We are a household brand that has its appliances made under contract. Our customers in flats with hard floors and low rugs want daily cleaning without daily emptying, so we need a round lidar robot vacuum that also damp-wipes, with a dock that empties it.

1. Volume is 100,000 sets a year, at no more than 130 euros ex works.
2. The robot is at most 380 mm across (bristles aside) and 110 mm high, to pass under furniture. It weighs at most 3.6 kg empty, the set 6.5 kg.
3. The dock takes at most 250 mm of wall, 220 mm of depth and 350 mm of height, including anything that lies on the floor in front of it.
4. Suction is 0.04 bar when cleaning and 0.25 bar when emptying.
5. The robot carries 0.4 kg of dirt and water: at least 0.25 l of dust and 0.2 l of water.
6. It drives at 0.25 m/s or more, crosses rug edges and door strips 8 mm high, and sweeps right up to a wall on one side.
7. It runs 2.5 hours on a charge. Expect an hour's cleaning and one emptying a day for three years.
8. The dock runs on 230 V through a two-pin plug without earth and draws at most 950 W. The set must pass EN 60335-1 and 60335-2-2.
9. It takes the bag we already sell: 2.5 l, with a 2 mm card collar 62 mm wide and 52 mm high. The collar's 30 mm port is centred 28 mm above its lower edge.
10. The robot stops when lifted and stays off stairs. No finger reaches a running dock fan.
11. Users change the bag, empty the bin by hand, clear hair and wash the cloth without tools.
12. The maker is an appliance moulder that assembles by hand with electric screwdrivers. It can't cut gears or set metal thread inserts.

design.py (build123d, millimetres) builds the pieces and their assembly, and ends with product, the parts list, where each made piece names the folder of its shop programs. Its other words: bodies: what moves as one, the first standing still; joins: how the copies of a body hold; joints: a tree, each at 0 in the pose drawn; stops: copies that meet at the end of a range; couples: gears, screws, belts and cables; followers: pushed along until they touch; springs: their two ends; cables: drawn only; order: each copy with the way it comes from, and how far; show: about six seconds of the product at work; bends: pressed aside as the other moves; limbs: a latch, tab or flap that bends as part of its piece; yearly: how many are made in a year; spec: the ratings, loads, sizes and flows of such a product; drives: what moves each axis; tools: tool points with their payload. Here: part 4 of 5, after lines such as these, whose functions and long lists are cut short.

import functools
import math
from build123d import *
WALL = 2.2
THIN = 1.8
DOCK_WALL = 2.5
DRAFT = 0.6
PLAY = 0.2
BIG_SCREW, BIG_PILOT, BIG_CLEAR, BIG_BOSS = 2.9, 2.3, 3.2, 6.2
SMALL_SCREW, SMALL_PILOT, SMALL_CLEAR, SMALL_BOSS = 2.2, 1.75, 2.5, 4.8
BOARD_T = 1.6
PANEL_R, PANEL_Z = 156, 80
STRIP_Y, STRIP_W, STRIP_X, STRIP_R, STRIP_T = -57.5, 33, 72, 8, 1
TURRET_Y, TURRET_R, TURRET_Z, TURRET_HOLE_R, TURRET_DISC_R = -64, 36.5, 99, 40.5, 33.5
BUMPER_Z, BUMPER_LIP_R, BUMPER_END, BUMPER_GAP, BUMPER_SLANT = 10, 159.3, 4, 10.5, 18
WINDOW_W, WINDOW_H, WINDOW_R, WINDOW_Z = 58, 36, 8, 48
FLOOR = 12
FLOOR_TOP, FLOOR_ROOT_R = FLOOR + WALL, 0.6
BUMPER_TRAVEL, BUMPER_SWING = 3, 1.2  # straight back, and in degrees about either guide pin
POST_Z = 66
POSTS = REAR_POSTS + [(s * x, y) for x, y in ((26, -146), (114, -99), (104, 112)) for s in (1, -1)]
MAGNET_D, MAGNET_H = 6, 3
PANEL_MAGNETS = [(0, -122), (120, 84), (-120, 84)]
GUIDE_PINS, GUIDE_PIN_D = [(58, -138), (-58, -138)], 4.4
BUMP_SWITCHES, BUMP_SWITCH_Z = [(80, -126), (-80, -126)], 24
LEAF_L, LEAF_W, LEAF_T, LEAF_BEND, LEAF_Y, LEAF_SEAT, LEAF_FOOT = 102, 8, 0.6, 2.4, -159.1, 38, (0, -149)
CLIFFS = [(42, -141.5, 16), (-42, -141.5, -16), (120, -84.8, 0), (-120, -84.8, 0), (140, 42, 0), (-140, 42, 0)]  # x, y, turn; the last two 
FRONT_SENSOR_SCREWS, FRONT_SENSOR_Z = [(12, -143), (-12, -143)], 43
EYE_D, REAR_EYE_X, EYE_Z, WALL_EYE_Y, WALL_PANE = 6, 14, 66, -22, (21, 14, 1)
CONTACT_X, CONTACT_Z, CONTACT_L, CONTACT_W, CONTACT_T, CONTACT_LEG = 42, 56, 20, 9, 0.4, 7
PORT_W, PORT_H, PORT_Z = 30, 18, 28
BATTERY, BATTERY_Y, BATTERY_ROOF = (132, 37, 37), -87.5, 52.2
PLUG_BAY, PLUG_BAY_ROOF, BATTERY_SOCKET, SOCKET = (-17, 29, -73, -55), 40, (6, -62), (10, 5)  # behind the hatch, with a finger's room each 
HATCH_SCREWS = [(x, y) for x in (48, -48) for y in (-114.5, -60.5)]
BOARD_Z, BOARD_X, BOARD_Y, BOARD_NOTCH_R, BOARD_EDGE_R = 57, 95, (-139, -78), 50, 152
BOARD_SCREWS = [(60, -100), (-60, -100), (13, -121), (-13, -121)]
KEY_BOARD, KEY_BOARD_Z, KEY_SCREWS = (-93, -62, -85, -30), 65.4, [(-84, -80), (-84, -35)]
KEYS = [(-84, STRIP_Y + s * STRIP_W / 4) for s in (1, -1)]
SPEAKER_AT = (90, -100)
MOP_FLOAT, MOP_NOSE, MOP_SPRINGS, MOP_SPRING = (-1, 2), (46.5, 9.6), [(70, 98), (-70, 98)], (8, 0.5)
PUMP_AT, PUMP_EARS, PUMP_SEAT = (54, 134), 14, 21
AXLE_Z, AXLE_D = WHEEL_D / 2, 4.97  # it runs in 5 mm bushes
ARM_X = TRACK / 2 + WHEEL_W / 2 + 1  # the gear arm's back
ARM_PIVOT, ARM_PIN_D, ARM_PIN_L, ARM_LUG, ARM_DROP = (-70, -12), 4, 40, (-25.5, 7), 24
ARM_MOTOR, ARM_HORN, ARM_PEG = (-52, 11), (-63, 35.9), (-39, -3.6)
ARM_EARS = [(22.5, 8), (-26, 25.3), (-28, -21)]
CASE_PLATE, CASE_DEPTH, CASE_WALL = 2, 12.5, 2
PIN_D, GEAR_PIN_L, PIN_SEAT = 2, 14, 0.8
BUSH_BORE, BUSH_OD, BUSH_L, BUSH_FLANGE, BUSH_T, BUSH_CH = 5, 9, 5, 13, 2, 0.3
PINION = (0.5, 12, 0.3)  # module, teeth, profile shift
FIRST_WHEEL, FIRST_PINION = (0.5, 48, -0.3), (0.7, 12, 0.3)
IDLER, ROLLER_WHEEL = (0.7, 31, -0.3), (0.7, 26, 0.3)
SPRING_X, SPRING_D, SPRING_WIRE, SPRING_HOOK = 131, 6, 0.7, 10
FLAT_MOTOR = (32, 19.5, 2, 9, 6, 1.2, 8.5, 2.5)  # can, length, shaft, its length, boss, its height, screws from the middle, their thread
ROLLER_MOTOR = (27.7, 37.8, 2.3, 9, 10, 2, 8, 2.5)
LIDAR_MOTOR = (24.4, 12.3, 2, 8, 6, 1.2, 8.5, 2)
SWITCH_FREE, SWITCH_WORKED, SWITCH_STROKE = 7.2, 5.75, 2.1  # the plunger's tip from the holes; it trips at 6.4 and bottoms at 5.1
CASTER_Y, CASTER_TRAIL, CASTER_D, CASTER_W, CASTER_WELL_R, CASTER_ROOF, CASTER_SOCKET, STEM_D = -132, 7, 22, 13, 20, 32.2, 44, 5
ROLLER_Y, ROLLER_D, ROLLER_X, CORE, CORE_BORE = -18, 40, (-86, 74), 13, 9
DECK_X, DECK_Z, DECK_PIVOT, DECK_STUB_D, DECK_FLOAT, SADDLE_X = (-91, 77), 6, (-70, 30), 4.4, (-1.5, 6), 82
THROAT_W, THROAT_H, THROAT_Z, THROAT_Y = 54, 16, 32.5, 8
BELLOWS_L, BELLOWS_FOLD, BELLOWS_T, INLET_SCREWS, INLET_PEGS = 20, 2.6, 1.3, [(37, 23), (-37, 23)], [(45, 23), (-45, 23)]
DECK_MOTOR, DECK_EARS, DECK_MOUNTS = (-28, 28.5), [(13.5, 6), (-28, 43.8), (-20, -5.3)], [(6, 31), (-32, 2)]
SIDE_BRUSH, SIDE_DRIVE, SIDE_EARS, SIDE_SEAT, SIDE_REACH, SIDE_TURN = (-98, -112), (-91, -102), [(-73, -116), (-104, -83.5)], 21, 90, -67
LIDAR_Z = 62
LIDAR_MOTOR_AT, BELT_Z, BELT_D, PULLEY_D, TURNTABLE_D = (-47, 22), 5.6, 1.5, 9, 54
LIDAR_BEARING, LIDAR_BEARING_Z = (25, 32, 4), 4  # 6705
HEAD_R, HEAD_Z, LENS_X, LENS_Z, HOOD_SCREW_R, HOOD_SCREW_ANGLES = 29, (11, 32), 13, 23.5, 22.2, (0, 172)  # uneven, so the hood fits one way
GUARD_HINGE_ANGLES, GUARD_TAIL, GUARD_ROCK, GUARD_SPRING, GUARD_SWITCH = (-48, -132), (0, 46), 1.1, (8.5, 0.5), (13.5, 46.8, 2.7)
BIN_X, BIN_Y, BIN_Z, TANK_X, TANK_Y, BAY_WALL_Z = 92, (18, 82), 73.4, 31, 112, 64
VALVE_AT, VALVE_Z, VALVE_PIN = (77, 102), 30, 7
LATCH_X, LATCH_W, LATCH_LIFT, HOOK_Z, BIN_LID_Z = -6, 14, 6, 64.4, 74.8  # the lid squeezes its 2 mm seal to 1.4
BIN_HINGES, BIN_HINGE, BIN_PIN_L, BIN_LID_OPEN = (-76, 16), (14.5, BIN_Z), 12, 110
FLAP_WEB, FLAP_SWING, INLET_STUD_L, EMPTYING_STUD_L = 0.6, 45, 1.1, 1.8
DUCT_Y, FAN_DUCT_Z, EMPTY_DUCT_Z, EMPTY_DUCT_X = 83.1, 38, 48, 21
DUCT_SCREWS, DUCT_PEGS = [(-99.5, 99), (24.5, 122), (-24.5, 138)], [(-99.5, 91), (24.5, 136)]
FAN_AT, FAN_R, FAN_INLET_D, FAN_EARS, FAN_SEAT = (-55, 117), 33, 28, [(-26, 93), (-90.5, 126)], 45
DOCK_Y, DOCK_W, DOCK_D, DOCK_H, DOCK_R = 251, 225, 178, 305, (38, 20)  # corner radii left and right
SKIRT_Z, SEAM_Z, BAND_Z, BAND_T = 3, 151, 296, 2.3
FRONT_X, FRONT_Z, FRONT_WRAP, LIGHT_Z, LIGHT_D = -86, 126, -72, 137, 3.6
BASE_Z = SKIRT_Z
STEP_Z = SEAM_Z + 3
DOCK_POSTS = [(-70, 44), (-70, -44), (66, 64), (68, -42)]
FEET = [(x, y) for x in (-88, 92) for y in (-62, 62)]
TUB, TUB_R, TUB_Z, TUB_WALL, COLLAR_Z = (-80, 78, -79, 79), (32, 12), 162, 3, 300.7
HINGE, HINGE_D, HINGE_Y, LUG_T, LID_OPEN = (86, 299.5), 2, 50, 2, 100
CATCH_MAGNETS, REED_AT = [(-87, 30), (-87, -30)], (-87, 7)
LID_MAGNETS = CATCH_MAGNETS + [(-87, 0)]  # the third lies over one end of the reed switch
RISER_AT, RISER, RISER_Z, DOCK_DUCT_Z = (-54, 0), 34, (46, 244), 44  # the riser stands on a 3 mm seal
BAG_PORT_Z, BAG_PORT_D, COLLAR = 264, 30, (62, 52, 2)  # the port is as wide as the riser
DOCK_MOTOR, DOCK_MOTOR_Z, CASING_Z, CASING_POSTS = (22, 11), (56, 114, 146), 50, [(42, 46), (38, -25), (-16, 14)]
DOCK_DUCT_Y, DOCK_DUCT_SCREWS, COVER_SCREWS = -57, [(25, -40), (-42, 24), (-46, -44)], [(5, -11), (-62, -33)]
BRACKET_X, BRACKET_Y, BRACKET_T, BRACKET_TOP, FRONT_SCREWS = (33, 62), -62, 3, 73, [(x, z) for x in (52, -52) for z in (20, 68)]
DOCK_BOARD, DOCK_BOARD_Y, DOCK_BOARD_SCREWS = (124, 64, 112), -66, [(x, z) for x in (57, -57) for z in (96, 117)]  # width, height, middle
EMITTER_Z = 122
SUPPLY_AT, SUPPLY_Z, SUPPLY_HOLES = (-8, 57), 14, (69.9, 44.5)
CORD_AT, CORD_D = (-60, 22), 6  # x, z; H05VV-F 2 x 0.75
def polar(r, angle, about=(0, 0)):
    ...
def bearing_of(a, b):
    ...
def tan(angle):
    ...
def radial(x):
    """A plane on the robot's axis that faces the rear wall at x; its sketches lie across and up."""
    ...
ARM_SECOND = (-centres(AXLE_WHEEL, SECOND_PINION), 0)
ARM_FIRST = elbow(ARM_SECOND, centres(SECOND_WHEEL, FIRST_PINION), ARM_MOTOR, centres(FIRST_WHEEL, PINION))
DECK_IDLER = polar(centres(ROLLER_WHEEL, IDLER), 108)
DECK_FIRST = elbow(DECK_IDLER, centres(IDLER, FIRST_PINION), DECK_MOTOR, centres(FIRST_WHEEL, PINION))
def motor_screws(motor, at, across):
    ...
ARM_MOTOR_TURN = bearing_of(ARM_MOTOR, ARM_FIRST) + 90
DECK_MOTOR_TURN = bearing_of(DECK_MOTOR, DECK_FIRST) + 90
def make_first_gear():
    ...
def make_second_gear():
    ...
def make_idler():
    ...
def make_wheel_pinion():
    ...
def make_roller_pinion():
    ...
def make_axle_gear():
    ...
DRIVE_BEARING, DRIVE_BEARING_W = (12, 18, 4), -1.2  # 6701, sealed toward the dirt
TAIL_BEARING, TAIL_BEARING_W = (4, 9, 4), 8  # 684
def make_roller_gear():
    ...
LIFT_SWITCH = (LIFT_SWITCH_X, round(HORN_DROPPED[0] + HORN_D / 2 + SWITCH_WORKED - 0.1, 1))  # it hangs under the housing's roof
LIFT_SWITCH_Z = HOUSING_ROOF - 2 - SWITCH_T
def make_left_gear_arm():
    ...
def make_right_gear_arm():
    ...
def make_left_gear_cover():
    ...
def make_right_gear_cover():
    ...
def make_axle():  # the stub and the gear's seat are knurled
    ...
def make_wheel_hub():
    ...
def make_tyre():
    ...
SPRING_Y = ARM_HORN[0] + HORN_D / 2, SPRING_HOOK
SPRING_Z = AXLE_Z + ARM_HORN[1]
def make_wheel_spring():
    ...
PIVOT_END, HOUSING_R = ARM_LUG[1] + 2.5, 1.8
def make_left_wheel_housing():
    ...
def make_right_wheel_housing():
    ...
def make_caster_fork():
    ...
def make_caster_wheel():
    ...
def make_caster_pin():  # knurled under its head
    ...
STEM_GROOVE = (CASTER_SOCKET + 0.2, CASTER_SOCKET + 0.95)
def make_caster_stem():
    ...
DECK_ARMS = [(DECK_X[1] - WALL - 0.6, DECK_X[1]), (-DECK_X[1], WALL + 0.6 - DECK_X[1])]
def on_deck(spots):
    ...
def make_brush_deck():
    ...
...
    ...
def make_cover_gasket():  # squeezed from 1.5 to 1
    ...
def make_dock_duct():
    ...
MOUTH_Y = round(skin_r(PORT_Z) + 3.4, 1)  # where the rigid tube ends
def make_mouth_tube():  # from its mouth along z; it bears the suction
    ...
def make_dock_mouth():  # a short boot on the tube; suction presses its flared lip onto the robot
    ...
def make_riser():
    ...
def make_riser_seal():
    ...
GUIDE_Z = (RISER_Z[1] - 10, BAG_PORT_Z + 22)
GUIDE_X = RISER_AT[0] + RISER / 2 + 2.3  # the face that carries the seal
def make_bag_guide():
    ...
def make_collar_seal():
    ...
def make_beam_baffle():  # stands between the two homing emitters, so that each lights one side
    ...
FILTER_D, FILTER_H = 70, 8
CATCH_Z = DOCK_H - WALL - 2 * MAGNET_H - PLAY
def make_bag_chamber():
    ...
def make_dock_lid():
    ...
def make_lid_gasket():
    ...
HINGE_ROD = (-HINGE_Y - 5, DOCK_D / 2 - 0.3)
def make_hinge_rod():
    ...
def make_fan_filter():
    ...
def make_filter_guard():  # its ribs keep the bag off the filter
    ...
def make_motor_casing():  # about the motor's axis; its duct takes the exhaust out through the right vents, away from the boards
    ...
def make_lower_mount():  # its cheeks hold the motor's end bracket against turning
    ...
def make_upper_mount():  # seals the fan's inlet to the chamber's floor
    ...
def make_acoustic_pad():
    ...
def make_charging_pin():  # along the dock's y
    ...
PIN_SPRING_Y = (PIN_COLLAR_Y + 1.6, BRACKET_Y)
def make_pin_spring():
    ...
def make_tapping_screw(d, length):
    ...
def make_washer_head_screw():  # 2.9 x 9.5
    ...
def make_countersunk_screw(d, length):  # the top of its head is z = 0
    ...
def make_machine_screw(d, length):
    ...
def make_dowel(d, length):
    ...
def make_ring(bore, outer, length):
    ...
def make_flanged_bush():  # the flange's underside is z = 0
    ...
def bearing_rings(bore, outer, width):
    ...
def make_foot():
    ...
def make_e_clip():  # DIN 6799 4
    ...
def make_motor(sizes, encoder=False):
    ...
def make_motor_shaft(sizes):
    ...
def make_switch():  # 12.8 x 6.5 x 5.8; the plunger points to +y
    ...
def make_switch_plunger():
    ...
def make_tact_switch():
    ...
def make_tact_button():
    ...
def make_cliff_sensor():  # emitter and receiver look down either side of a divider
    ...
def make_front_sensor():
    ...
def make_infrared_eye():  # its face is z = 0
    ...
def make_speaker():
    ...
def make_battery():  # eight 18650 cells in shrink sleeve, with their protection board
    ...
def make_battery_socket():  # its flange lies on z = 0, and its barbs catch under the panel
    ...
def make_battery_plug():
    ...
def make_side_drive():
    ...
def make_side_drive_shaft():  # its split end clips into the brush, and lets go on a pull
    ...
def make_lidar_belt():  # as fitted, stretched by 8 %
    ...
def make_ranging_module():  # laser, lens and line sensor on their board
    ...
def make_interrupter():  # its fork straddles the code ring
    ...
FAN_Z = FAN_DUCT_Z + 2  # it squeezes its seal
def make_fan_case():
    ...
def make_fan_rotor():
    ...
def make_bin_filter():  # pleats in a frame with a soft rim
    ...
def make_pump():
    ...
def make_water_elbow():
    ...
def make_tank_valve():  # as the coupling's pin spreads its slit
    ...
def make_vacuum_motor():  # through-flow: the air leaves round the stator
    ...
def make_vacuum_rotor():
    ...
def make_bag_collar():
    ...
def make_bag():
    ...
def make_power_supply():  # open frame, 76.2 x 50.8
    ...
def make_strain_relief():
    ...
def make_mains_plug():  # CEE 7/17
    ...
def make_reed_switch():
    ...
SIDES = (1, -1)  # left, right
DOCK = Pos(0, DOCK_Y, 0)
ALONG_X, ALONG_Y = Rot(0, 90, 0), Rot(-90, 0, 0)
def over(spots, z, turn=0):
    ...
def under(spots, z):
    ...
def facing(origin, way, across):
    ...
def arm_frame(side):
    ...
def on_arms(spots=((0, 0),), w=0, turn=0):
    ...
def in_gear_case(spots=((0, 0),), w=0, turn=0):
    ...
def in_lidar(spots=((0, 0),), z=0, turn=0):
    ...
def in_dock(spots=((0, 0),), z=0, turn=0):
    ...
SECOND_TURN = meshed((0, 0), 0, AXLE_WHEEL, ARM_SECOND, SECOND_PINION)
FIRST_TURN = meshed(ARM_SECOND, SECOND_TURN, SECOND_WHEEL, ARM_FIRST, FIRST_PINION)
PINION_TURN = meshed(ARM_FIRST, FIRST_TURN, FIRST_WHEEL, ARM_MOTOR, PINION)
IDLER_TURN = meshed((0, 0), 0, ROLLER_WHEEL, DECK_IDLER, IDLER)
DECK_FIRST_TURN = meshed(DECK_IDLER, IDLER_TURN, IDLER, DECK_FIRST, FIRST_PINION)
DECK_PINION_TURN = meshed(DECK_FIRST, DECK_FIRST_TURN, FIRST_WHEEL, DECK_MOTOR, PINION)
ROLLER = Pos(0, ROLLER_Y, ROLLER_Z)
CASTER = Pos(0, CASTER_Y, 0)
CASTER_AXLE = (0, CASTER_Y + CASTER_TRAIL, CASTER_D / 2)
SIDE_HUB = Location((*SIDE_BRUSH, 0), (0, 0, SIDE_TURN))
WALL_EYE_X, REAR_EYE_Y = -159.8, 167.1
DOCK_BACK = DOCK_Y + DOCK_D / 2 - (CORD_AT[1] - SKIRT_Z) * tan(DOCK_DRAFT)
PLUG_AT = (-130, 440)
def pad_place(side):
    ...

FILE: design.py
if __name__ == "__main__":
    screw, chamber_screw, small_screw = (make_tapping_screw(*size) for size in ((BIG_SCREW, 9.5), (BIG_SCREW, 13), (SMALL_SCREW, 6.5)))
    flush_screw, small_flush_screw = make_countersunk_screw(BIG_SCREW, 9.5), make_countersunk_screw(SMALL_SCREW, 6.5)
    motor_screw, lidar_motor_screw = make_machine_screw(2.5, 5), make_machine_screw(2, 4)
    magnet, gear_pin, bush = make_ring(0, MAGNET_D, MAGNET_H), make_dowel(PIN_D, GEAR_PIN_L), make_flanged_bush()
    switch, plunger, eye, first_gear = make_switch(), make_switch_plunger(), make_infrared_eye(), make_first_gear()
    roller_inner, roller_outer = bearing_rings(*ROLLER_BEARING)
    lidar_inner, lidar_outer = bearing_rings(*LIDAR_BEARING)
    drive_inner, drive_outer = bearing_rings(*DRIVE_BEARING)
    tail_inner, tail_outer = bearing_rings(*TAIL_BEARING)
    lift_switches = over([(s * LIFT_SWITCH[0], LIFT_SWITCH[1]) for s in SIDES], LIFT_SWITCH_Z, 180)
    bump_switches = over(BUMP_SWITCHES, BUMP_SWITCH_Z, 180)
    turret_switch = in_lidar()[0] * Location(GUARD_SWITCH, (90, 0, 0))
    roller_bearing = ROLLER * Pos(ROLLER_X[0], 0, 0) * ALONG_X

    assembly = Compound(children=[
        DOCK * make_dock_base(),  # Dock base-1
        *[place * make_foot() for place in in_dock(FEET, BASE_Z)],  # Foot
        DOCK * make_dock_duct(),  # Dock duct-1
        *[DOCK * place * screw for place in under(DOCK_DUCT_SCREWS, BASE_Z)],  # Dock duct screw
        DOCK * make_duct_cover(),  # Duct cover-1
        DOCK * Pos(0, 0, BASE_Z) * make_cover_gasket(),  # Cover gasket-1
        *[DOCK * place * flush_screw for place in under(COVER_SCREWS, BASE_Z - THIN)],  # Duct cover screw
        Pos(0, MOUTH_Y, PORT_Z) * ALONG_Y * make_mouth_tube(),  # Mouth tube-1
        Location((0, MOUTH_Y, PORT_Z), (0, 0, 180)) * make_dock_mouth(),  # Dock mouth-1
        DOCK * Pos(0, 0, DOCK_DUCT_Z) * make_riser_seal(),  # Riser seal-1
        DOCK * Pos(RISER_AT) * make_riser(),  # Riser-1
        DOCK * make_front_panel(),  # Front panel-1
        *[DOCK * Pos(x, bracket_back(z), z) * ALONG_Y * screw for x, z in FRONT_SCREWS],  # Front panel screw
        facing((0, DOCK_Y + DOCK_BOARD_Y, DOCK_BOARD[2]), (0, 1, 0), (-1, 0, 0)) * make_dock_board(),  # Dock board-1
        facing((-1, DOCK_Y + DOCK_BOARD_Y - 3.7, EMITTER_Z), (1, 0, 0), (0, 1, 0)) * make_beam_baffle(),  # Beam baffle-1
        *[DOCK * Pos(x, DOCK_BOARD_Y + BOARD_T, z) * ALONG_Y * screw for x, z in DOCK_BOARD_SCREWS],  # Dock board screw
        *[DOCK * Pos(x, 0, z) * ALONG_Y * make_charging_pin() for x, z in CHARGING_PINS],  # Charging pin
        *[DOCK * Pos(x, PIN_SPRING_Y[0], z) * ALONG_Y * make_pin_spring() for x, z in CHARGING_PINS],  # Pin spring
        DOCK * Pos(*SUPPLY_AT, SUPPLY_Z) * make_power_supply(),  # Power supply-1
        *[place * screw for place in in_dock(SUPPLY_SCREWS, SUPPLY_Z + BOARD_T)],  # Supply screw
        DOCK * Pos(DOCK_MOTOR) * make_motor_casing(),  # Motor casing-1
        *[place * screw for place in in_dock(CASING_POSTS, CASING_Z + 2)],  # Casing screw
        DOCK * Pos(DOCK_MOTOR) * make_lower_mount(),  # Lower motor mount-1
        DOCK * Pos(DOCK_MOTOR) * make_vacuum_motor(),  # Vacuum motor-1
        DOCK * Pos(DOCK_MOTOR) * make_vacuum_rotor(),  # Vacuum rotor-1
        DOCK * Pos(DOCK_MOTOR) * make_upper_mount(),  # Upper motor mount-1
        DOCK * make_lower_shell(),  # Dock lower shell-1
        facing((0, DOCK_Y - LIGHT_FRONT, LIGHT_Z), (0, -1, 0), (1, 0, 0)) * make_light_pipe(),  # Light pipe-1
        *[pad_place(s) * make_acoustic_pad() for s in SIDES],  # Exhaust pad
        Pos(CORD_AT[0], DOCK_BACK, CORD_AT[1]) * ALONG_Y * make_strain_relief(),  # Strain relief-1
        Pos(PLUG_AT) * make_mains_plug(),  # Mains plug-1
        DOCK * make_upper_dock_shell(),  # Dock upper shell-1
        DOCK * make_bag_chamber(),  # Bag chamber-1
        *[DOCK * place * chamber_screw for place in under(DOCK_POSTS, STEP_Z - DOCK_WALL - WALL)],  # Chamber screw
        *[place * magnet for place in in_dock(CATCH_MAGNETS, CATCH_Z)],  # Catch magnet
        DOCK * Pos(*REED_AT, BAND_Z) * make_reed_switch(),  # Reed switch-1
        DOCK * make_bag_guide(),  # Bag guide-1
        DOCK * Location((GUIDE_X - (BAG_PORT_Z - GUIDE_Z[0]) * tan(DRAFT), 0, BAG_PORT_Z), (0, 90 - DRAFT, 0)) * make_collar_seal(),  # Collar seal-1
        DOCK * Pos(*DOCK_MOTOR, TUB_Z) * make_fan_filter(),  # Fan filter-1
        DOCK * Pos(*DOCK_MOTOR, TUB_Z + FILTER_H) * make_filter_guard(),  # Filter guard-1
        DOCK * make_bag_collar(),  # Bag collar-1
        DOCK * make_bag(),  # Dust bag-1
        DOCK * make_dock_lid(),  # Dock lid-1
        DOCK * Pos(0, 0, DOCK_H - WALL - 3) * make_lid_gasket(),  # Lid gasket-1
        *[place * magnet for place in in_dock(LID_MAGNETS, DOCK_H - WALL - MAGNET_H)],  # Lid magnet
        DOCK * Pos(HINGE[0], HINGE_ROD[0], HINGE[1]) * ALONG_Y * make_hinge_rod(),  # Hinge rod-1

        Pos() * make_chassis(),  # Chassis-1
        *[place * make_cliff_sensor() for place in (Location((x, y, 0), (0, 0, turn)) for x, y, turn in CLIFFS)],  # Cliff sensor
        Pos(*SPEAKER_AT, FLOOR_TOP) * make_speaker(),  # Speaker-1
        Pos() * make_front_sensor(),  # Front sensor-1
        *[place * small_screw for place in over(FRONT_SENSOR_SCREWS, FRONT_SENSOR_Z + 1.6)],  # Sensor screw
        *[place * switch for place in bump_switches],  # Bump switch
        *[place * plunger for place in bump_switches],  # Bump plunger
        Pos() * make_bumper_spring(),  # Bumper spring-1
        Pos(*LEAF_FOOT, LEAF_SEAT + LEAF_T) * small_screw,  # Spring screw-1
        Pos() * make_bumper(),  # Bumper-1
        Pos() * make_bumper_window(),  # Bumper window-1
        facing((WALL_EYE_X, WALL_EYE_Y, WINDOW_Z), (-1, 0, 0), (0, 1, 0)) * eye,  # Wall sensor-1
        Location(WALL_PANE_SEAT) * make_wall_pane(),  # Wall pane-1
        Pos() * make_bumper_strip(),  # Bumper strip-1
        *[place * small_flush_screw for place in under(STRIP_SCREWS, BUMPER_Z)],  # Strip screw
        Pos(0, BATTERY_Y, FLOOR - 0.15) * make_battery(),  # Battery-1
        Pos(0, BATTERY_Y, BATTERY_ROOF - WALL - 2) * make_battery_pad(),  # Battery pad-1
        Pos(*BATTERY_SOCKET, PLUG_BAY_ROOF) * make_battery_socket(),  # Battery socket-1
        Pos(*BATTERY_SOCKET, PLUG_BAY_ROOF) * make_battery_plug(),  # Battery plug-1
        Pos() * make_battery_hatch(),  # Battery hatch-1
        *[place * flush_screw for place in under(HATCH_SCREWS, FLOOR - THIN)],  # Hatch screw
        Pos(0, 0, BOARD_Z) * make_main_board(),  # Main board-1
        *[place * small_screw for place in over(BOARD_SCREWS, BOARD_Z + BOARD_T)],  # Main board screw

        Pos() * make_left_wheel_housing(),  # Left wheel housing-1
        Pos() * make_right_wheel_housing(),  # Right wheel housing-1
        *[place * screw for place in under(WHEEL_SCREWS, FLOOR)],  # Housing screw
        arm_frame(1) * make_left_gear_arm(),  # Left gear arm-1
        arm_frame(-1) * make_right_gear_arm(),  # Right gear arm-1
        arm_frame(1) * make_left_gear_cover(),  # Left gear cover-1
        arm_frame(-1) * make_right_gear_cover(),  # Right gear cover-1
        *[place * small_screw for place in on_arms(ARM_EARS, CASE_DEPTH + CASE_PLATE)],  # Arm cover screw
        *[place * bush for place in on_arms(w=CASE_PLATE - BUSH_T)],  # Inner bush
        *[place * Rot(180, 0, 0) * bush for place in on_arms(w=CASE_DEPTH + BUSH_T)],  # Outer bush
        *[place * gear_pin for place in on_arms([ARM_FIRST, ARM_SECOND], PIN_SEAT)],  # Arm gear pin
        *[place * make_dowel(ARM_PIN_D, ARM_PIN_L) for place in on_arms([ARM_PIVOT], PIVOT_END - ARM_PIN_L)],  # Pivot pin
        *[place * make_motor(FLAT_MOTOR, True) for place in on_arms([ARM_MOTOR], 0, ARM_MOTOR_TURN)],  # Wheel motor
        *[place * make_motor_shaft(FLAT_MOTOR) for place in on_arms([ARM_MOTOR])],  # Wheel motor shaft
        *[place * motor_screw for place in on_arms(motor_screws(FLAT_MOTOR, ARM_MOTOR, ARM_MOTOR_TURN), CASE_PLATE)],  # Wheel motor screw
        *[place * make_wheel_pinion() for place in on_arms([ARM_MOTOR], 0, PINION_TURN)],  # Wheel pinion
        *[place * first_gear for place in on_arms([ARM_FIRST], 0, FIRST_TURN) + in_gear_case([DECK_FIRST], 0, DECK_FIRST_TURN)],  # First gear
        *[place * make_second_gear() for place in on_arms([ARM_SECOND], 0, SECOND_TURN)],  # Second gear
        *[place * make_axle_gear() for place in on_arms()],  # Axle gear
        *[place * make_axle() for place in on_arms()],  # Axle
        *[place * make_wheel_hub() for place in on_arms()],  # Wheel hub
        *[place * make_tyre() for place in on_arms()],  # Tyre
        *[Pos(s * SPRING_X, SPRING_Y[0], SPRING_Z) * ALONG_Y * make_wheel_spring() for s in SIDES],  # Wheel spring
        *[place * switch for place in lift_switches],  # Lift switch
        *[place * plunger for place in lift_switches],  # Lift plunger

        CASTER * make_caster_fork(),  # Caster fork-1
        CASTER * make_caster_stem(),  # Caster stem-1
        CASTER * Pos(0, 0, STEM_GROOVE[0]) * make_e_clip(),  # Caster clip-1
        Pos(CASTER_AXLE) * ALONG_X * make_caster_wheel(),  # Caster wheel-1
        Pos(CASTER_AXLE) * ALONG_X * make_caster_pin(),  # Caster pin-1

        Pos() * make_brush_deck(),  # Brush deck-1
        *[place * make_deck_clamp() for place in over([(s * SADDLE_X, DECK_PIVOT[0]) for s in SIDES], SADDLE_TOP)],  # Deck clamp
        *[place * small_screw for place in over(SADDLE_SCREWS, SADDLE_TOP + 2)],  # Clamp screw
        Pos(0, THROAT_Y, THROAT_Z) * make_deck_bellows(),  # Deck bellows-1
        Pos() * make_inlet_frame(),  # Inlet frame-1
        Location((0, FRAME_Y[1] + FLOOR_TOP * tan(DRAFT) + 3, 0), (90 + DRAFT, 0, 0)) * make_inlet_gasket(),  # Inlet gasket-1
        *[place * screw for place in under(INLET_SCREWS, FLOOR)],  # Inlet screw
        in_gear_case()[0] * make_roller_gear_case(),  # Roller gear case-1
        *[Pos(DECK_ARMS[0][0] + (z - DECK_Z) * tan(DRAFT), y, z) * Rot(0, -90, 0) * screw for y, z in on_deck(DECK_MOUNTS)],  # Gear case screw
        in_gear_case()[0] * make_roller_gear_cover(),  # Roller gear cover-1
        *[place * small_screw for place in in_gear_case(DECK_EARS, CASE_DEPTH + CASE_PLATE)],  # Case cover screw
        *[place * gear_pin for place in in_gear_case([DECK_FIRST, DECK_IDLER], PIN_SEAT)],  # Case gear pin
        in_gear_case([DECK_MOTOR], 0, DECK_MOTOR_TURN)[0] * make_motor(ROLLER_MOTOR),  # Roller motor-1
        in_gear_case([DECK_MOTOR])[0] * make_motor_shaft(ROLLER_MOTOR),  # Roller motor shaft-1
        *[place * motor_screw for place in in_gear_case(motor_screws(ROLLER_MOTOR, DECK_MOTOR, DECK_MOTOR_TURN), CASE_PLATE)],  # Roller motor screw
        in_gear_case([DECK_MOTOR], 0, DECK_PINION_TURN)[0] * make_roller_pinion(),  # Roller pinion-1
        in_gear_case([DECK_IDLER], 0, IDLER_TURN)[0] * make_idler(),  # Idler-1
        in_gear_case()[0] * make_roller_gear(),  # Roller gear-1
        in_gear_case(w=DRIVE_BEARING_W)[0] * drive_inner,  # Drive bearing inner ring-1
        in_gear_case(w=DRIVE_BEARING_W)[0] * drive_outer,  # Drive bearing outer ring-1
        in_gear_case(w=TAIL_BEARING_W)[0] * tail_inner,  # Tail bearing inner ring-1
        in_gear_case(w=TAIL_BEARING_W)[0] * tail_outer,  # Tail bearing outer ring-1
        ROLLER * make_roller_core(),  # Roller core-1
        *[ROLLER * Rot(turn, 0, 0) * make_roller_blade() for turn in (90, 270)],  # Roller blade
        *[ROLLER * Rot(turn, 0, 0) * make_bristle_strip() for turn in (0, 180)],  # Bristle strip
        roller_bearing * roller_inner,  # Roller bearing inner ring-1
        roller_bearing * roller_outer,  # Roller bearing outer ring-1
        Pos() * make_roller_cap(),  # Roller cap-1
        Pos() * make_roller_guard(),  # Roller guard-1
        facing((sum(ROLLER_X) / 2, LIP_Y + LIP[2] / 2, DECK_Z - LIP[1] / 2), (0, -1, 0), (1, 0, 0)) * make_guard_lip(),  # Guard lip-1

        Pos() * make_side_drive(),  # Side brush drive-1
        *[place * screw for place in over(SIDE_EARS, SIDE_SEAT + 2.5)],  # Side drive screw
        SIDE_HUB * make_side_drive_shaft(),  # Side brush shaft-1
        SIDE_HUB * make_side_brush_hub(),  # Side brush hub-1
        *[SIDE_HUB * Rot(0, 0, turn) * make_side_tuft() for turn in (0, 180)],  # Side tuft

        in_lidar()[0] * make_lidar_base(),  # Lidar base-1
        in_lidar([LIDAR_MOTOR_AT], 0, LIDAR_MOTOR_TURN)[0] * make_motor(LIDAR_MOTOR),  # Lidar motor-1
        in_lidar([LIDAR_MOTOR_AT])[0] * make_motor_shaft(LIDAR_MOTOR),  # Lidar motor shaft-1
        *[place * lidar_motor_screw for place in in_lidar(motor_screws(LIDAR_MOTOR, LIDAR_MOTOR_AT, LIDAR_MOTOR_TURN), 2)],  # Lidar motor screw
        in_lidar([LIDAR_MOTOR_AT])[0] * make_lidar_pulley(),  # Lidar pulley-1
        in_lidar(z=BELT_Z, turn=bearing_of((0, 0), LIDAR_MOTOR_AT))[0] * make_lidar_belt(),  # Lidar belt-1
        in_lidar(z=LIDAR_BEARING_Z)[0] * lidar_inner,  # Lidar bearing inner ring-1
        in_lidar(z=LIDAR_BEARING_Z)[0] * lidar_outer,  # Lidar bearing outer ring-1
        *[in_lidar(z=z)[0] * make_ring(6, 20, 3) for z in (2, TABLE_Z - 3)],  # Power coil
        in_lidar()[0] * make_turntable(),  # Turntable-1
        in_lidar()[0] * make_ranging_module(),  # Ranging module-1
        *[place * small_screw for place in in_lidar(MODULE_SCREWS, HEAD_Z[0] + 7.1)],  # Module screw
        in_lidar()[0] * make_lidar_hood(),  # Lidar hood-1
        *[in_lidar()[0] * place * small_screw for place in under(HOOD_SCREWS, TABLE_Z)],  # Hood screw
        in_lidar()[0] * make_interrupter(),  # Angle sensor-1
        in_lidar()[0] * make_turret_guard(),  # Turret guard-1
        in_lidar(z=GUARD_Z[1] - 1)[0] * make_turret_disc(),  # Turret disc-1
        *[place * make_washer_head_screw() for place in in_lidar(GUARD_HINGES, GUARD_Z[0] + 2.1) + in_lidar([GUARD_TAIL], TAIL_Z + 2)],  # Guard screw
        in_lidar([GUARD_TAIL], 2)[0] * make_guard_spring(),  # Guard spring-1
        turret_switch * switch,  # Turret switch-1
        turret_switch * plunger,  # Turret plunger-1
        *[place * screw for place in in_lidar(LIDAR_SCREWS, 2)],  # Lidar screw

        Pos() * make_air_duct(),  # Air duct-1
        *[place * screw for place in under(DUCT_SCREWS, FLOOR)],  # Duct screw
        Location((0, DUCT_Y - FLOOR_TOP * tan(DRAFT), 0), (90 - DRAFT, 0, 0)) * make_bin_gasket(),  # Bin gasket-1
        Pos(*FAN_AT, FAN_DUCT_Z) * make_fan_seal(),  # Fan seal-1
        Pos(*FAN_AT, FAN_Z) * make_fan_case(),  # Fan-1
        Pos(*FAN_AT, FAN_Z) * make_fan_rotor(),  # Fan rotor-1
        *[place * screw for place in over(FAN_EARS, FAN_SEAT + 2)],  # Fan screw
        Pos(PUMP_AT) * make_pump(),  # Water pump-1
        *[place * small_screw for place in over(PUMP_SCREWS, PUMP_SEAT + 1.6)],  # Pump screw
        Pos(VALVE_AT) * make_water_elbow(),  # Water coupling-1
        Pos() * make_bin(),  # Bin-1
        Pos() * make_bin_lid(),  # Bin lid-1
        *[Pos(x - BIN_PIN_L / 2, *BIN_HINGE) * ALONG_X * make_dowel(PIN_D, BIN_PIN_L) for x in BIN_HINGES],  # Bin hinge pin
        Pos(0, 0, BIN_LID_Z - 2) * make_bin_lid_seal(),  # Bin lid seal-1
        Pos() * make_tank_lid(),  # Tank lid-1
        Pos(*FILL_AT, BIN_Z + THIN) * make_tank_plug(),  # Tank plug-1
        Pos(*VALVE_AT, VALVE_Z) * make_tank_valve(),  # Tank valve-1
        Pos() * make_tank_pickup(),  # Tank pickup-1
        Location((0, BIN_Y[1] - BIN_WALL - BIN_SET, 0), (-BIN_LEAN, 0, 0)) * make_bin_filter(),  # Bin filter-1
        Location(INLET_SEAT) * make_inlet_flap(),  # Inlet flap-1
        Location(FLAP_SEAT) * make_emptying_flap(),  # Emptying flap-1
        Pos() * make_mop_plate(),  # Mop plate-1
        Pos() * make_mop_cloth(),  # Mop cloth-1
        *[place * make_mop_spring() for place in over(MOP_SPRINGS, MOP_TOP)],  # Mop spring

        Pos() * make_rear_wall(),  # Rear wall-1
        *[Location(radial(s * CONTACT_X)) * Location((0, CONTACT_Z, CONTACT_R), (0, 0, 90)) * make_rear_contact() for s in SIDES],  # Rear contact
        *[Pos(s * REAR_EYE_X, REAR_EYE_Y, EYE_Z) * ALONG_Y * eye for s in SIDES],  # Docking receiver
        Pos() * make_upper_shell(),  # Upper shell-1
        *[place * screw for place in under(POSTS, POST_Z - 2)],  # Shell screw
        *[place * magnet for place in over(PANEL_MAGNETS, MAGNET_Z - PLAY - MAGNET_H)],  # Shell magnet
        Pos() * make_keypad(),  # Keypad-1
        Pos(0, 0, KEY_BOARD_Z) * make_key_board(),  # Key board-1
        *[place * make_tact_switch() for place in over(KEYS, KEY_BOARD_Z + BOARD_T)],  # Key switch
        *[place * make_tact_button() for place in over(KEYS, KEY_BOARD_Z + BOARD_T)],  # Key button
        *[place * small_screw for place in under(KEY_SCREWS, KEY_BOARD_Z)],  # Key board screw
        Pos() * make_top_panel(),  # Top panel-1
        *[place * magnet for place in over(PANEL_MAGNETS, MAGNET_Z)],  # Panel magnet
        Pos(0, 0, PANEL_Z - STRIP_T) * make_left_strip(),  # Left strip-1
        Pos(0, 0, PANEL_Z - STRIP_T) * make_right_strip(),  # Right strip-1
    ])


# ======== The product

BLACK, TOP, TINTED, GREY, WHITE = "#121213 plastic", "#232326 plastic", "#050506 plastic", "#6c6f73 plastic", "#e9e7df plastic"
UP, DOWN, LEFT, RIGHT, REAR, AHEAD = [0, 0, 1], [0, 0, -1], [1, 0, 0], [-1, 0, 0], [0, 1, 0], [0, -1, 0]
HANDS = [(1, "left", 1), (2, "right", -1)]  # number of the copy, name, side
MICROSWITCH = "sealed long-stroke microswitch 13 mm, 1 A, pin plunger with 2.1 of travel, solder tags"


def made(material, finish, *names, **more):
    return {name: {"folder": name.lower().replace(" ", "_"), "material": material, "finish": finish, **more} for name in names}


def standard(size, *names):
    return {name: {"bought": size} for name in names}


def bought(what, material, finish, grams, **more):
    """A bought unit: the grams of each of its pieces; what else is said holds for the first."""
    return {name: {"bought": what, "material": material, "finish": finish, "grams": mass, **(more if k == 0 else {})} for k, (name, mass) in enumerate(grams.items())}


def tapping(what, d, length, grams, *names):
    thread = {"male": True, "d": d, "pitch": -0.45 * d, "from": [0, 0, -d / 2], "to": [0, 0, -length]}
    return {name: {"bought": what, "material": "steel", "finish": "zinc steel", "grams": grams, "threads": [thread]} for name in names}


def motor_threads(motor):
    return [{"male": False, "d": motor[7], "pitch": 0.45 if motor[7] > 2 else 0.4, "from": [s * motor[6], 0, 0], "to": [s * motor[6], 0, -4]} for s in SIDES]


def copies(name, count, lot=1):
    return [f"{name}-{count * (lot - 1) + k + 1}" for k in range(count)]


def first(*names):
    return [f"{name}-1" for name in names]


def put(names, way=None, travel=30):
    return {"put": [names] if isinstance(names, str) else names, **({"from": way, "travel": travel} if way else {})}


def group(name, *steps):
    return {"group": name, "steps": list(steps)}


def joined(how, host, names):
    return [[name, host, how] for name in names]


def hinge(name, on, at, axis, **more):
    return {"name": name, "type": "hinge", "on": on, "moves": name, "at": list(at), "axis": axis, **more}


def slide(name, on, axis, travel, **more):
    return {"name": name, "type": "slide", "on": on, "moves": name, "axis": axis, "range": list(travel), **more}

def mesh(follows, drive, between, teeth_of_drive, teeth_of_follower):
    return {"follows": follows, "drive": drive, "ratio": -teeth_of_drive[1] / teeth_of_follower[1], "between": between}


def flap_limb(name, port, seat):
    """Suction lifts the leaf about its thin web."""
    x, z, width, height = port
    web = z + height / 2 + 1.6
    return {"name": name.lower(), "of": f"{name}-1", "box": [[x - width / 2 - 3, z - height / 2 - 3, -0.5], [x + width / 2 + 3, web, 2]],
            "at": list(seat.from_local_coords((x, web, FLAP_WEB))), "axis": LEFT, "range": [0, FLAP_SWING]}


def catch_limb(name, place):
    """One of the mop's catches, which bends inward as the mop is pushed on or pulled off."""
    (x, y, _), turn = place.position, place.orientation.Z
    box = (place * mop_catch()).bounding_box()
    return {"name": name, "of": "Mop plate-1", "box": [[box.min.X - 0.1, box.min.Y - 0.1, MOP_TOP], list(box.max + (0.1, 0.1, 0.1))],
            "at": [*polar(-0.7, turn, (x, y)), MOP_TOP], "axis": [*polar(1, turn - 90), 0], "range": [0, 5]}


def arm_point(side, spot, w=0):
    return [side * (ARM_X + w), spot[0], AXLE_Z + spot[1]]


def deck_point(spot):
    return [DECK_X[1], *on_deck([spot])[0]]


pieces = {
    **made("ABS", BLACK, "Chassis", "Battery hatch", "Bumper", "Bumper strip", "Rear wall", "Upper shell", "Left wheel housing", "Right wheel housing", "Brush deck", "Deck clamp",
           "Roller guard", "Lidar base", "Turntable", "Lidar hood", "Turret guard", "Air duct", "Mop plate", "Side brush hub", "Inlet frame", "Riser", "Dock duct", "Duct cover",
           "Mouth tube", "Bag guide"),
    **made("ABS", TOP, "Top panel", "Keypad"),
    **made("ABS", GREY, "Wheel hub", "Roller core"),
    **made("ABS", "clear", "Bin", "Bin lid", "Tank lid", "Tank pickup"),
    **made("PC-ABS V0", BLACK, "Dock base", "Dock lower shell", "Dock upper shell", "Bag chamber"),
    **made("PC-ABS V0", "#37373a plastic", "Dock lid"),
    **made("PC", TINTED, "Front panel", "Bumper window", "Wall pane", "Left strip", "Right strip", "Turret disc"),
    **made("PC", "clear", "Light pipe"),
    **made("PP V0", BLACK, "Motor casing", "Filter guard"),
    **made("PA6-GF30", BLACK, "Left gear arm", "Right gear arm", "Left gear cover", "Right gear cover", "Roller gear case", "Roller gear cover", "Caster fork"),
    **made("PA6", WHITE, "Wheel pinion", "Roller pinion", "Second gear", "Idler"),
    **made("acetal (POM)", WHITE, "First gear", "Axle gear", "Roller gear", "Lidar pulley", "Caster wheel"),
    **made("acetal (POM)", BLACK, "Roller cap"),
    **made("TPE", "black rubber", "Tyre", "Roller blade"),
    **made("silicone", "grey rubber", "Inlet flap", "Emptying flap", "Tank plug"),
    **made("rubber EPDM", "black rubber", "Guard lip", "Beam baffle", "Deck bellows", "Dock mouth", "Lower motor mount", "Upper motor mount"),
    **made("foam", "black foam", "Bin gasket", "Inlet gasket", "Bin lid seal", "Cover gasket", "Riser seal", "Collar seal", "Fan seal", "Battery pad", "Lid gasket", "Exhaust pad", "Fan filter"),
    **made("fabric", "grey fabric", "Mop cloth"),
    **made("cold-heading steel C10C", "zinc steel", "Axle", "Caster stem", "Caster pin"),
    **made("stainless steel 304", "stainless steel", "Pin spring", "Mop spring", "Guard spring"),
    **made("stainless spring steel 301", "stainless steel", "Hinge rod"),
    **made("spring steel", "steel", "Wheel spring"),
    **made("stainless spring steel 301", "stainless steel", "Bumper spring", flexible=True),
    **made("phosphor bronze", "nickel", "Rear contact"),
    **made("brass C260", "nickel", "Charging pin"),
    **made("FR4", "green plastic", "Main board", "Key board", "Dock board"),

    **standard("TAPPING 2.9x9.5", "Dock duct screw", "Front panel screw", "Casing screw", "Inlet screw", "Housing screw", "Gear case screw", "Side drive screw", "Duct screw",
               "Fan screw", "Shell screw", "Dock board screw", "Supply screw", "Lidar screw"),
    **standard("TAPPING 2.9x13", "Chamber screw"),
    **standard("TAPPING 2.2x6.5", "Sensor screw", "Spring screw", "Hood screw", "Arm cover screw", "Clamp screw", "Case cover screw", "Module screw", "Pump screw", "Key board screw",
               "Main board screw"),
    **tapping("countersunk tapping screw ISO 7050 2.9 x 9.5", BIG_SCREW, 9.5, 0.4, "Hatch screw", "Duct cover screw"),
    **tapping("countersunk tapping screw ISO 7050 2.2 x 6.5", SMALL_SCREW, 6.5, 0.16, "Strip screw"),
    **tapping("tapping screw 2.9 x 9.5 with washer head 8", BIG_SCREW, 9.5, 0.9, "Guard screw"),
    # the machine screws come with a locking patch
    **standard("ISO7045 M2.5x5", "Wheel motor screw", "Roller motor screw"),
    **standard("ISO7045 M2x4", "Lidar motor screw"),
    **standard("ISO2338 2x14", "Arm gear pin", "Case gear pin"),
    **standard("ISO2338 4x40", "Pivot pin"),
    **standard("DIN6799 4", "Caster clip"),
    **standard("BEARING 686", "Roller bearing inner ring", "Roller bearing outer ring"),
    **standard("BEARING 684", "Tail bearing inner ring", "Tail bearing outer ring"),
    **standard("MAGNET 6x3", "Catch magnet", "Lid magnet", "Shell magnet", "Panel magnet"),
    **standard("FOOT 10x3", "Foot"),
    **bought("flanged sintered bush 5 x 9 x 5, flange 13 x 2", "sintered bronze", "bronze", {"Inner bush": 2.4}),
    **bought("flanged sintered bush 5 x 9 x 5, flange 13 x 2", "sintered bronze", "bronze", {"Outer bush": 2.4}),
    **bought("knurled hinge pin for plastics 2 x 12", "stainless steel 304", "stainless steel", {"Bin hinge pin": 0.3}),
    **bought("thin section ball bearing 6705, 25 x 32 x 4", "steel", "steel", {"Lidar bearing inner ring": 3, "Lidar bearing outer ring": 4}),
    **bought("sealed thin section ball bearing 6701-2RS, 12 x 18 x 4", "steel", "steel", {"Drive bearing inner ring": 1.2, "Drive bearing outer ring": 1.9}),
    **bought("flat brushed DC motor 500 with Hall encoder and knurled shaft, 12 V, 6000 rpm, stall 14 mN m", "steel", "zinc steel", {"Wheel motor": 48, "Wheel motor shaft": 0.3}, threads=motor_threads(FLAT_MOTOR)),
    **bought("brushed DC motor RS-385 with noise filter and knurled shaft, 12 V, 9500 rpm", "steel", "zinc steel", {"Roller motor": 75, "Roller motor shaft": 0.5}, threads=motor_threads(ROLLER_MOTOR)),
    **bought("brushed DC motor RF-300 with knurled shaft, 6 V, 5000 rpm", "steel", "zinc steel", {"Lidar motor": 21, "Lidar motor shaft": 0.3}, threads=motor_threads(LIDAR_MOTOR)),
    **bought("side brush gear motor 12 V, 180 rpm, 2 W, square shaft with split snap end", "acetal (POM)", BLACK, {"Side brush shaft": 2, "Side brush drive": 48}),
    **bought("brushless blower motor 14.4 V 40 W, 20000 rpm, 4200 Pa, with driver", "PA6-GF30", BLACK, {"Fan": 100, "Fan rotor": 20}),
    **bought("through-flow vacuum motor 230 V 900 W, double-insulated, with thermal cut-out", "steel", "zinc steel", {"Vacuum motor": 620, "Vacuum rotor": 280}),
    **bought("diaphragm water pump 5 V 0.5 W", "PP", WHITE, {"Water pump": 16}),
    **bought("self-closing slit valve for a 7 mm hole", "silicone", "white rubber", {"Tank valve": 0.5}),
    **bought("hose coupling with valve pin 3 mm", "ABS", WHITE, {"Water coupling": 0.8}),
    **bought(MICROSWITCH, "PA6", BLACK, {"Bump switch": 0.6, "Bump plunger": 0.01}),
    **bought(MICROSWITCH, "PA6", BLACK, {"Lift switch": 0.6, "Lift plunger": 0.01}),
    **bought(MICROSWITCH, "PA6", BLACK, {"Turret switch": 0.6, "Turret plunger": 0.01}),
    **bought("slotted photo-interrupter 5 V, 3 mm gap", "PC", BLACK, {"Angle sensor": 0.2}),
    **bought("SMD tactile switch 6 mm, 5 high, 1.6 N", "PA6", BLACK, {"Key switch": 0.25, "Key button": 0.03}),
    **bought("reed switch in housing, 10 W", "ABS", BLACK, {"Reed switch": 1}),
    **bought("infrared cliff sensor 3.3 V", "PC", TINTED, {"Cliff sensor": 2}),
    **bought("infrared obstacle sensor 3.3 V, three channels", "PC", TINTED, {"Front sensor": 7}),
    **bought("infrared distance sensor 3.3 V, 6 mm", "PC", TINTED, {"Wall sensor": 0.5}),
    **bought("infrared receiver 38 kHz 3.3 V, 6 mm", "PC", TINTED, {"Docking receiver": 0.5}),
    **bought("laser triangulation ranging module 5 V, 8 m, with an input for the angle sensor", "aluminium", "black paint", {"Ranging module": 24}),
    **bought("wireless power coil 20 mm, 5 V 1 W, with optical data link", "copper", "copper", {"Power coil": 4}),
    **bought("round drive belt 1.5", "rubber NBR", "black rubber", {"Lidar belt": 0.5}, flexible=True),
    **bought("mylar loudspeaker 28 mm, 8 ohm, 1 W", "steel", "zinc steel", {"Speaker": 6}),
    **bought("lithium-ion battery pack 14.4 V 5 Ah, 4S2P 18650, with protection board and thermistor", "lithium cell", "blue plastic", {"Battery": 400}),
    **bought("keyed wire-to-wire connector, 3 poles, 3 mm pitch, 8 A, panel mount", "PA6", BLACK, {"Battery socket": 1.2, "Battery plug": 0.7}),
    **bought("open frame power supply 230 V to 24 V, 1.25 A, 30 W", "FR4", "green plastic", {"Power supply": 68}),
    **bought("strain relief bushing, hole 11.1 x 10, round cord 6", "PA6", BLACK, {"Strain relief": 1}),
    **bought("mains plug CEE 7/17, 16 A, moulded on", "PVC", BLACK, {"Mains plug": 32}),
    **bought("pleated HEPA filter cassette 64 x 54 x 12", "paper", "white", {"Bin filter": 12}),
    **bought("nylon bristle strip 147 x 13", "PA6", GREY, {"Bristle strip": 2.5}),
    **bought("nylon bristle tuft 80", "PA6", "#2c2c2e plastic", {"Side tuft": 0.5}, flexible=True),
    **bought("non-woven dust bag 2.5 l with collar", "fabric", "white fabric", {"Dust bag": 18}),
    **bought("non-woven dust bag 2.5 l with collar", "card", "white", {"Bag collar": 5}),
}

bodies = {
    "dock": first("Dock base"),
    "robot": first("Chassis", "Speaker", "Front sensor", "Bumper spring", "Spring screw", "Battery", "Battery pad", "Battery hatch", "Battery socket", "Battery plug", "Main board",
                   "Left wheel housing", "Right wheel housing", "Side brush drive", "Wall sensor", "Inlet frame", "Inlet gasket", "Deck bellows",
                   "Lidar base", "Lidar motor", "Lidar belt", "Lidar bearing outer ring", "Power coil", "Turret switch", "Guard spring", "Air duct", "Bin gasket", "Fan seal", "Fan", "Water pump",
                   "Water coupling", "Rear wall", "Upper shell", "Keypad", "Key board")
    + [copy for name, count in {"Cliff sensor": 6, "Sensor screw": 2, "Bump switch": 2, "Hatch screw": 4, "Main board screw": 4, "Housing screw": 6, "Pivot pin": 2, "Wheel spring": 2,
                                "Lift switch": 2, "Deck clamp": 2, "Clamp screw": 4, "Side drive screw": 2, "Lidar motor screw": 2, "Lidar screw": 4, "Duct screw": 3, "Fan screw": 2,
                                "Pump screw": 2, "Rear contact": 2, "Docking receiver": 2, "Shell screw": 10, "Shell magnet": 3, "Key switch": 2, "Key board screw": 2,
                                "Inlet screw": 2, "Guard screw": 3, "Mop spring": 2}.items()
       for copy in copies(name, count)],
    "bumper": first("Bumper", "Bumper window", "Wall pane", "Bumper strip") + copies("Strip screw", 6),
    "caster": first("Caster fork", "Caster stem", "Caster clip", "Caster pin"),
    "caster wheel": first("Caster wheel"),
    "deck": first("Brush deck", "Roller gear case", "Roller gear cover", "Roller motor", "Roller bearing inner ring", "Drive bearing outer ring", "Tail bearing inner ring", "Roller cap",
                  "Roller guard", "Guard lip")
    + copies("Gear case screw", 2) + copies("Case cover screw", 3) + copies("Case gear pin", 2) + copies("Roller motor screw", 2),
    "roller": first("Roller gear", "Roller core", "Roller bearing outer ring", "Drive bearing inner ring", "Tail bearing outer ring") + copies("Roller blade", 2) + copies("Bristle strip", 2),
    "idler": first("Idler"),
    "roller first gear": ["First gear-3"],
    "roller rotor": first("Roller motor shaft", "Roller pinion"),
    "side brush": first("Side brush shaft", "Side brush hub") + copies("Side tuft", 2),
    "lidar": first("Turntable", "Lidar bearing inner ring", "Ranging module", "Lidar hood", "Angle sensor") + ["Power coil-2"] + copies("Module screw", 2) + copies("Hood screw", 2),
    "lidar rotor": first("Lidar motor shaft", "Lidar pulley"),
    "turret guard": first("Turret guard", "Turret disc"),
    "turret switch": first("Turret plunger"),
    "mop": first("Mop plate", "Mop cloth"),
    "fan": first("Fan rotor"),
    "top panel": first("Top panel", "Left strip", "Right strip") + copies("Panel magnet", 3),
    "bin": first("Bin", "Tank lid", "Tank plug", "Tank valve", "Tank pickup", "Bin filter", "Inlet flap", "Emptying flap") + copies("Bin hinge pin", 2),
    "bin lid": first("Bin lid", "Bin lid seal"),
    "start button": ["Key button-1"],
    "home button": ["Key button-2"],
    "dock fan": first("Vacuum rotor"),
    "dock lid": first("Dock lid", "Lid gasket") + copies("Lid magnet", 3),
}

joins = [
    *joined("glue", "Dock base-1", copies("Foot", 4) + first("Dock duct")),
    *joined("glue", "Bag guide-1", first("Riser", "Collar seal")),
    *joined("glue", "Dock duct-1", first("Mouth tube", "Riser seal")),
    *joined("glue", "Mouth tube-1", first("Dock mouth")),
    *joined("glue", "Duct cover-1", first("Cover gasket")),
    *joined("glue", "Dock board-1", first("Beam baffle")),
    *joined("snap", "Dock lower shell-1", first("Strain relief")),
    *joined("glue", "Dock lower shell-1", copies("Exhaust pad", 2) + first("Light pipe")),
    *joined("glue", "Bag chamber-1", first("Reed switch", "Hinge rod", "Riser") + copies("Catch magnet", 2)),
    *joined("rests", "Bag chamber-1", first("Filter guard")),
    *joined("rests", "Bag guide-1", first("Bag collar")),
    *joined("glue", "Dock lid-1", first("Lid gasket") + copies("Lid magnet", 3)),
    *joined("glue", "Chassis-1", first("Speaker", "Battery pad", "Water coupling", "Wall sensor", "Air duct") + copies("Bump switch", 2) + copies("Cliff sensor", 6)),  # the duct is screwed down on a bead of sealant
    *joined("snap", "Chassis-1", first("Battery socket")),
    *joined("sew", "Mop plate-1", first("Mop cloth")),  # hook and loop, so that it can be washed
    *joined("glue", "Bumper-1", first("Bumper window", "Wall pane")),
    *joined("press", "Caster fork-1", first("Caster stem", "Caster pin")),
    *joined("snap", "Caster stem-1", first("Caster clip")),
    *joined("glue", "Inlet frame-1", first("Deck bellows", "Inlet gasket")),  # the bellows' other spigot is bonded in the floating deck, which bends it
    *joined("snap", "Brush deck-1", first("Roller guard")),
    *joined("glue", "Roller guard-1", first("Guard lip")),
    *joined("press", "Roller gear case-1", copies("Case gear pin", 2) + first("Drive bearing outer ring")),
    *joined("press", "Roller gear-1", first("Drive bearing inner ring", "Tail bearing outer ring")),
    *joined("press", "Roller gear cover-1", first("Tail bearing inner ring")),
    *joined("press", "Roller motor shaft-1", first("Roller pinion")),
    *joined("press", "Roller core-1", first("Roller bearing outer ring")),
    *joined("glue", "Roller core-1", copies("Roller blade", 2) + copies("Bristle strip", 2)),
    *joined("press", "Roller cap-1", first("Roller bearing inner ring")),
    *joined("glue", "Side brush hub-1", copies("Side tuft", 2)),
    *joined("snap", "Side brush shaft-1", first("Side brush hub")),
    *joined("glue", "Lidar base-1", first("Power coil", "Lidar bearing outer ring", "Turret switch")),
    *joined("glue", "Turntable-1", ["Power coil-2", "Lidar bearing inner ring-1", "Angle sensor-1"]),
    *joined("press", "Lidar motor shaft-1", first("Lidar pulley")),
    *joined("glue", "Turret guard-1", first("Turret disc")),
    *joined("glue", "Air duct-1", first("Bin gasket", "Fan seal")),
    *joined("weld", "Bin-1", first("Tank lid")),  # ultrasonic
    *joined("snap", "Bin-1", first("Tank valve", "Inlet flap", "Emptying flap")),
    *joined("glue", "Bin-1", first("Tank pickup")),
    *joined("press", "Bin-1", copies("Bin hinge pin", 2)),
    *joined("glue", "Bin lid-1", first("Bin lid seal")),
    *joined("press", "Tank lid-1", first("Tank plug")),
    *joined("glue", "Rear wall-1", copies("Rear contact", 2) + copies("Docking receiver", 2)),  # the contacts' legs are also bent over inside
    *joined("glue", "Upper shell-1", copies("Shell magnet", 3)),
    *joined("solder", "Key board-1", copies("Key switch", 2)),
    *joined("glue", "Top panel-1", first("Left strip", "Right strip") + copies("Panel magnet", 3)),
]

SWING_BACK = round(GUIDE_PINS[0][0] * tan(BUMPER_SWING) + PLAY, 1)
joints = [
    slide("robot", "dock", AHEAD, (0, 300), loose=True),
    # a knock on a flank swings the bumper about the guide pin on one side, and its other side goes back onto that switch
    {"name": "bumper", "type": "turn-slide", "on": "robot", "moves": "bumper", "at": [0, GUIDE_PINS[0][1], FLOOR], "axis": REAR, "about": UP,
     "range": {"slide": [0, BUMPER_TRAVEL], "turn": [-BUMPER_SWING, BUMPER_SWING]}, "after": {"bumper.slide": SWING_BACK}},
    hinge("caster", "robot", (0, CASTER_Y, CASTER_ROOF), UP),
    hinge("caster wheel", "caster", CASTER_AXLE, LEFT),
    hinge("deck", "robot", (0, *DECK_PIVOT), LEFT, range=list(DECK_FLOAT), lifted=True, holds_by="load"),  # it rides on the floor by its own weight
    hinge("roller", "deck", deck_point((0, 0)), LEFT),
    hinge("idler", "deck", deck_point(DECK_IDLER), LEFT),
    hinge("roller first gear", "deck", deck_point(DECK_FIRST), LEFT),
    hinge("roller rotor", "deck", deck_point(DECK_MOTOR), LEFT),
    hinge("side brush", "robot", (*SIDE_BRUSH, FLOOR), UP),
    hinge("lidar", "robot", (0, TURRET_Y, LIDAR_Z + BELT_Z), UP),
    hinge("lidar rotor", "robot", (LIDAR_MOTOR_AT[0], TURRET_Y + LIDAR_MOTOR_AT[1], LIDAR_Z), UP),
    hinge("turret guard", "robot", (0, TURRET_Y + GUARD_HINGES[0][1], LIDAR_Z + GUARD_Z[0] + 1), RIGHT, range=[0, GUARD_ROCK]),
    slide("turret switch", "robot", DOWN, (0, SWITCH_STROKE)),
    slide("mop", "robot", UP, MOP_FLOAT, lifted=True, holds_by="load"),  # its springs press it on the floor
    hinge("fan", "robot", (*FAN_AT, FAN_Z + 20), UP),
    slide("top panel", "robot", UP, (0, 160), comes_out=True, holds_by=["Panel magnet-1", "Shell magnet-1"]),  # three such pairs hold it
    slide("bin", "robot", UP, (0, 70), comes_out=True, after={"top panel": 100}, holds_by="hand"),
    hinge("bin lid", "bin", (0, *BIN_HINGE), LEFT, range=[0, BIN_LID_OPEN], after={"top panel": 160, "bin": 70, "bin latch": LATCH_LIFT}, holds_by=["Bin lid-1", "Bin-1"]),
    *[slide(name, "robot", DOWN, (0, 0.25)) for name in ("start button", "home button")],
    hinge("dock fan", "dock", (DOCK_MOTOR[0], DOCK_Y + DOCK_MOTOR[1], DOCK_MOTOR_Z[1]), UP),
    hinge("dock lid", "dock", (HINGE[0], DOCK_Y, HINGE[1]), REAR, range=[0, LID_OPEN], holds_by="hand"),  # two pairs of magnets hold it shut; open, it leans on its stop past centre
]
stops = [
    {"joint": "bumper.slide", "at": 0, "between": ["Bumper strip-1", "Chassis-1"]},
    {"joint": "bumper.slide", "at": BUMPER_TRAVEL, "between": ["Bumper-1", "Chassis-1"]},
    {"joint": "bin", "at": 0, "between": ["Bin-1", "Chassis-1"]},
    {"joint": "bin lid", "at": BIN_LID_OPEN, "between": ["Bin lid-1", "Bin-1"]},
    {"joint": "turret guard", "at": 0, "between": ["Turret guard-1", "Guard screw-3"]},
    {"joint": "turret guard", "at": GUARD_ROCK, "between": ["Turret guard-1", "Lidar base-1"]},
    {"joint": "mop", "at": MOP_FLOAT[0], "between": ["mop catch 1", "Chassis-1"]},
    {"joint": "mop", "at": MOP_FLOAT[1], "between": ["Mop plate-1", "Chassis-1"]},
    {"joint": "deck", "at": DECK_FLOAT[0], "between": ["Brush deck-1", "Chassis-1"]},
    {"joint": "deck", "at": DECK_FLOAT[1], "between": ["Brush deck-1", "Upper shell-1"]},
    {"joint": "dock lid", "at": LID_OPEN, "between": ["Dock lid-1", "Bag chamber-1"]},
]
couples = [
    mesh("idler", "roller", ["Idler-1", "Roller gear-1"], ROLLER_WHEEL, IDLER),
    mesh("roller first gear", "idler", ["First gear-3", "Idler-1"], IDLER, FIRST_PINION),
    mesh("roller rotor", "roller first gear", ["Roller pinion-1", "First gear-3"], FIRST_WHEEL, PINION),
    {"follows": "lidar rotor", "drive": "lidar", "between": ["Lidar pulley-1", "Turntable-1"], "belt": "Lidar belt-1"},
]
drives = [
    {"joint": "roller", "by": first("Roller motor", "Roller motor shaft"), "rated": 0.055, "peak": 0.3, "speed": 6000},
    {"joint": "side brush", "by": first("Side brush drive", "Side brush shaft"), "rated": 0.03, "peak": 0.12, "speed": 1080},
    {"joint": "lidar", "by": first("Lidar motor", "Lidar motor shaft"), "rated": 0.003, "peak": 0.012, "speed": 1980},
    {"joint": "fan", "by": first("Fan", "Fan rotor"), "rated": 0.012, "peak": 0.025, "speed": 120000},
    {"joint": "dock fan", "by": first("Vacuum motor", "Vacuum rotor"), "rated": 0.15, "peak": 0.4, "speed": 210000},
]
followers = [{"joint": f"{name} button", "between": [f"Key button-{k}", f"{name} key"], "toward": -1} for k, name in ((1, "start"), (2, "home"))]
followers += [{"joint": "turret switch", "between": ["Turret plunger-1", "Turret guard-1"], "toward": -1}]
springs = [{"copy": "Guard spring-1", "from": ["robot", [0, TURRET_Y + GUARD_TAIL[1], LIDAR_Z + 2]], "to": ["turret guard", [0, TURRET_Y + GUARD_TAIL[1], LIDAR_Z + TAIL_Z]]},
           *[{"copy": f"Mop spring-{k}", "from": ["mop", [*spot, MOP_SPRING_Z[0]]], "to": ["robot", [*spot, MOP_SPRING_Z[1]]]} for k, spot in enumerate(MOP_SPRINGS, 1)]]
wheel_modules = []
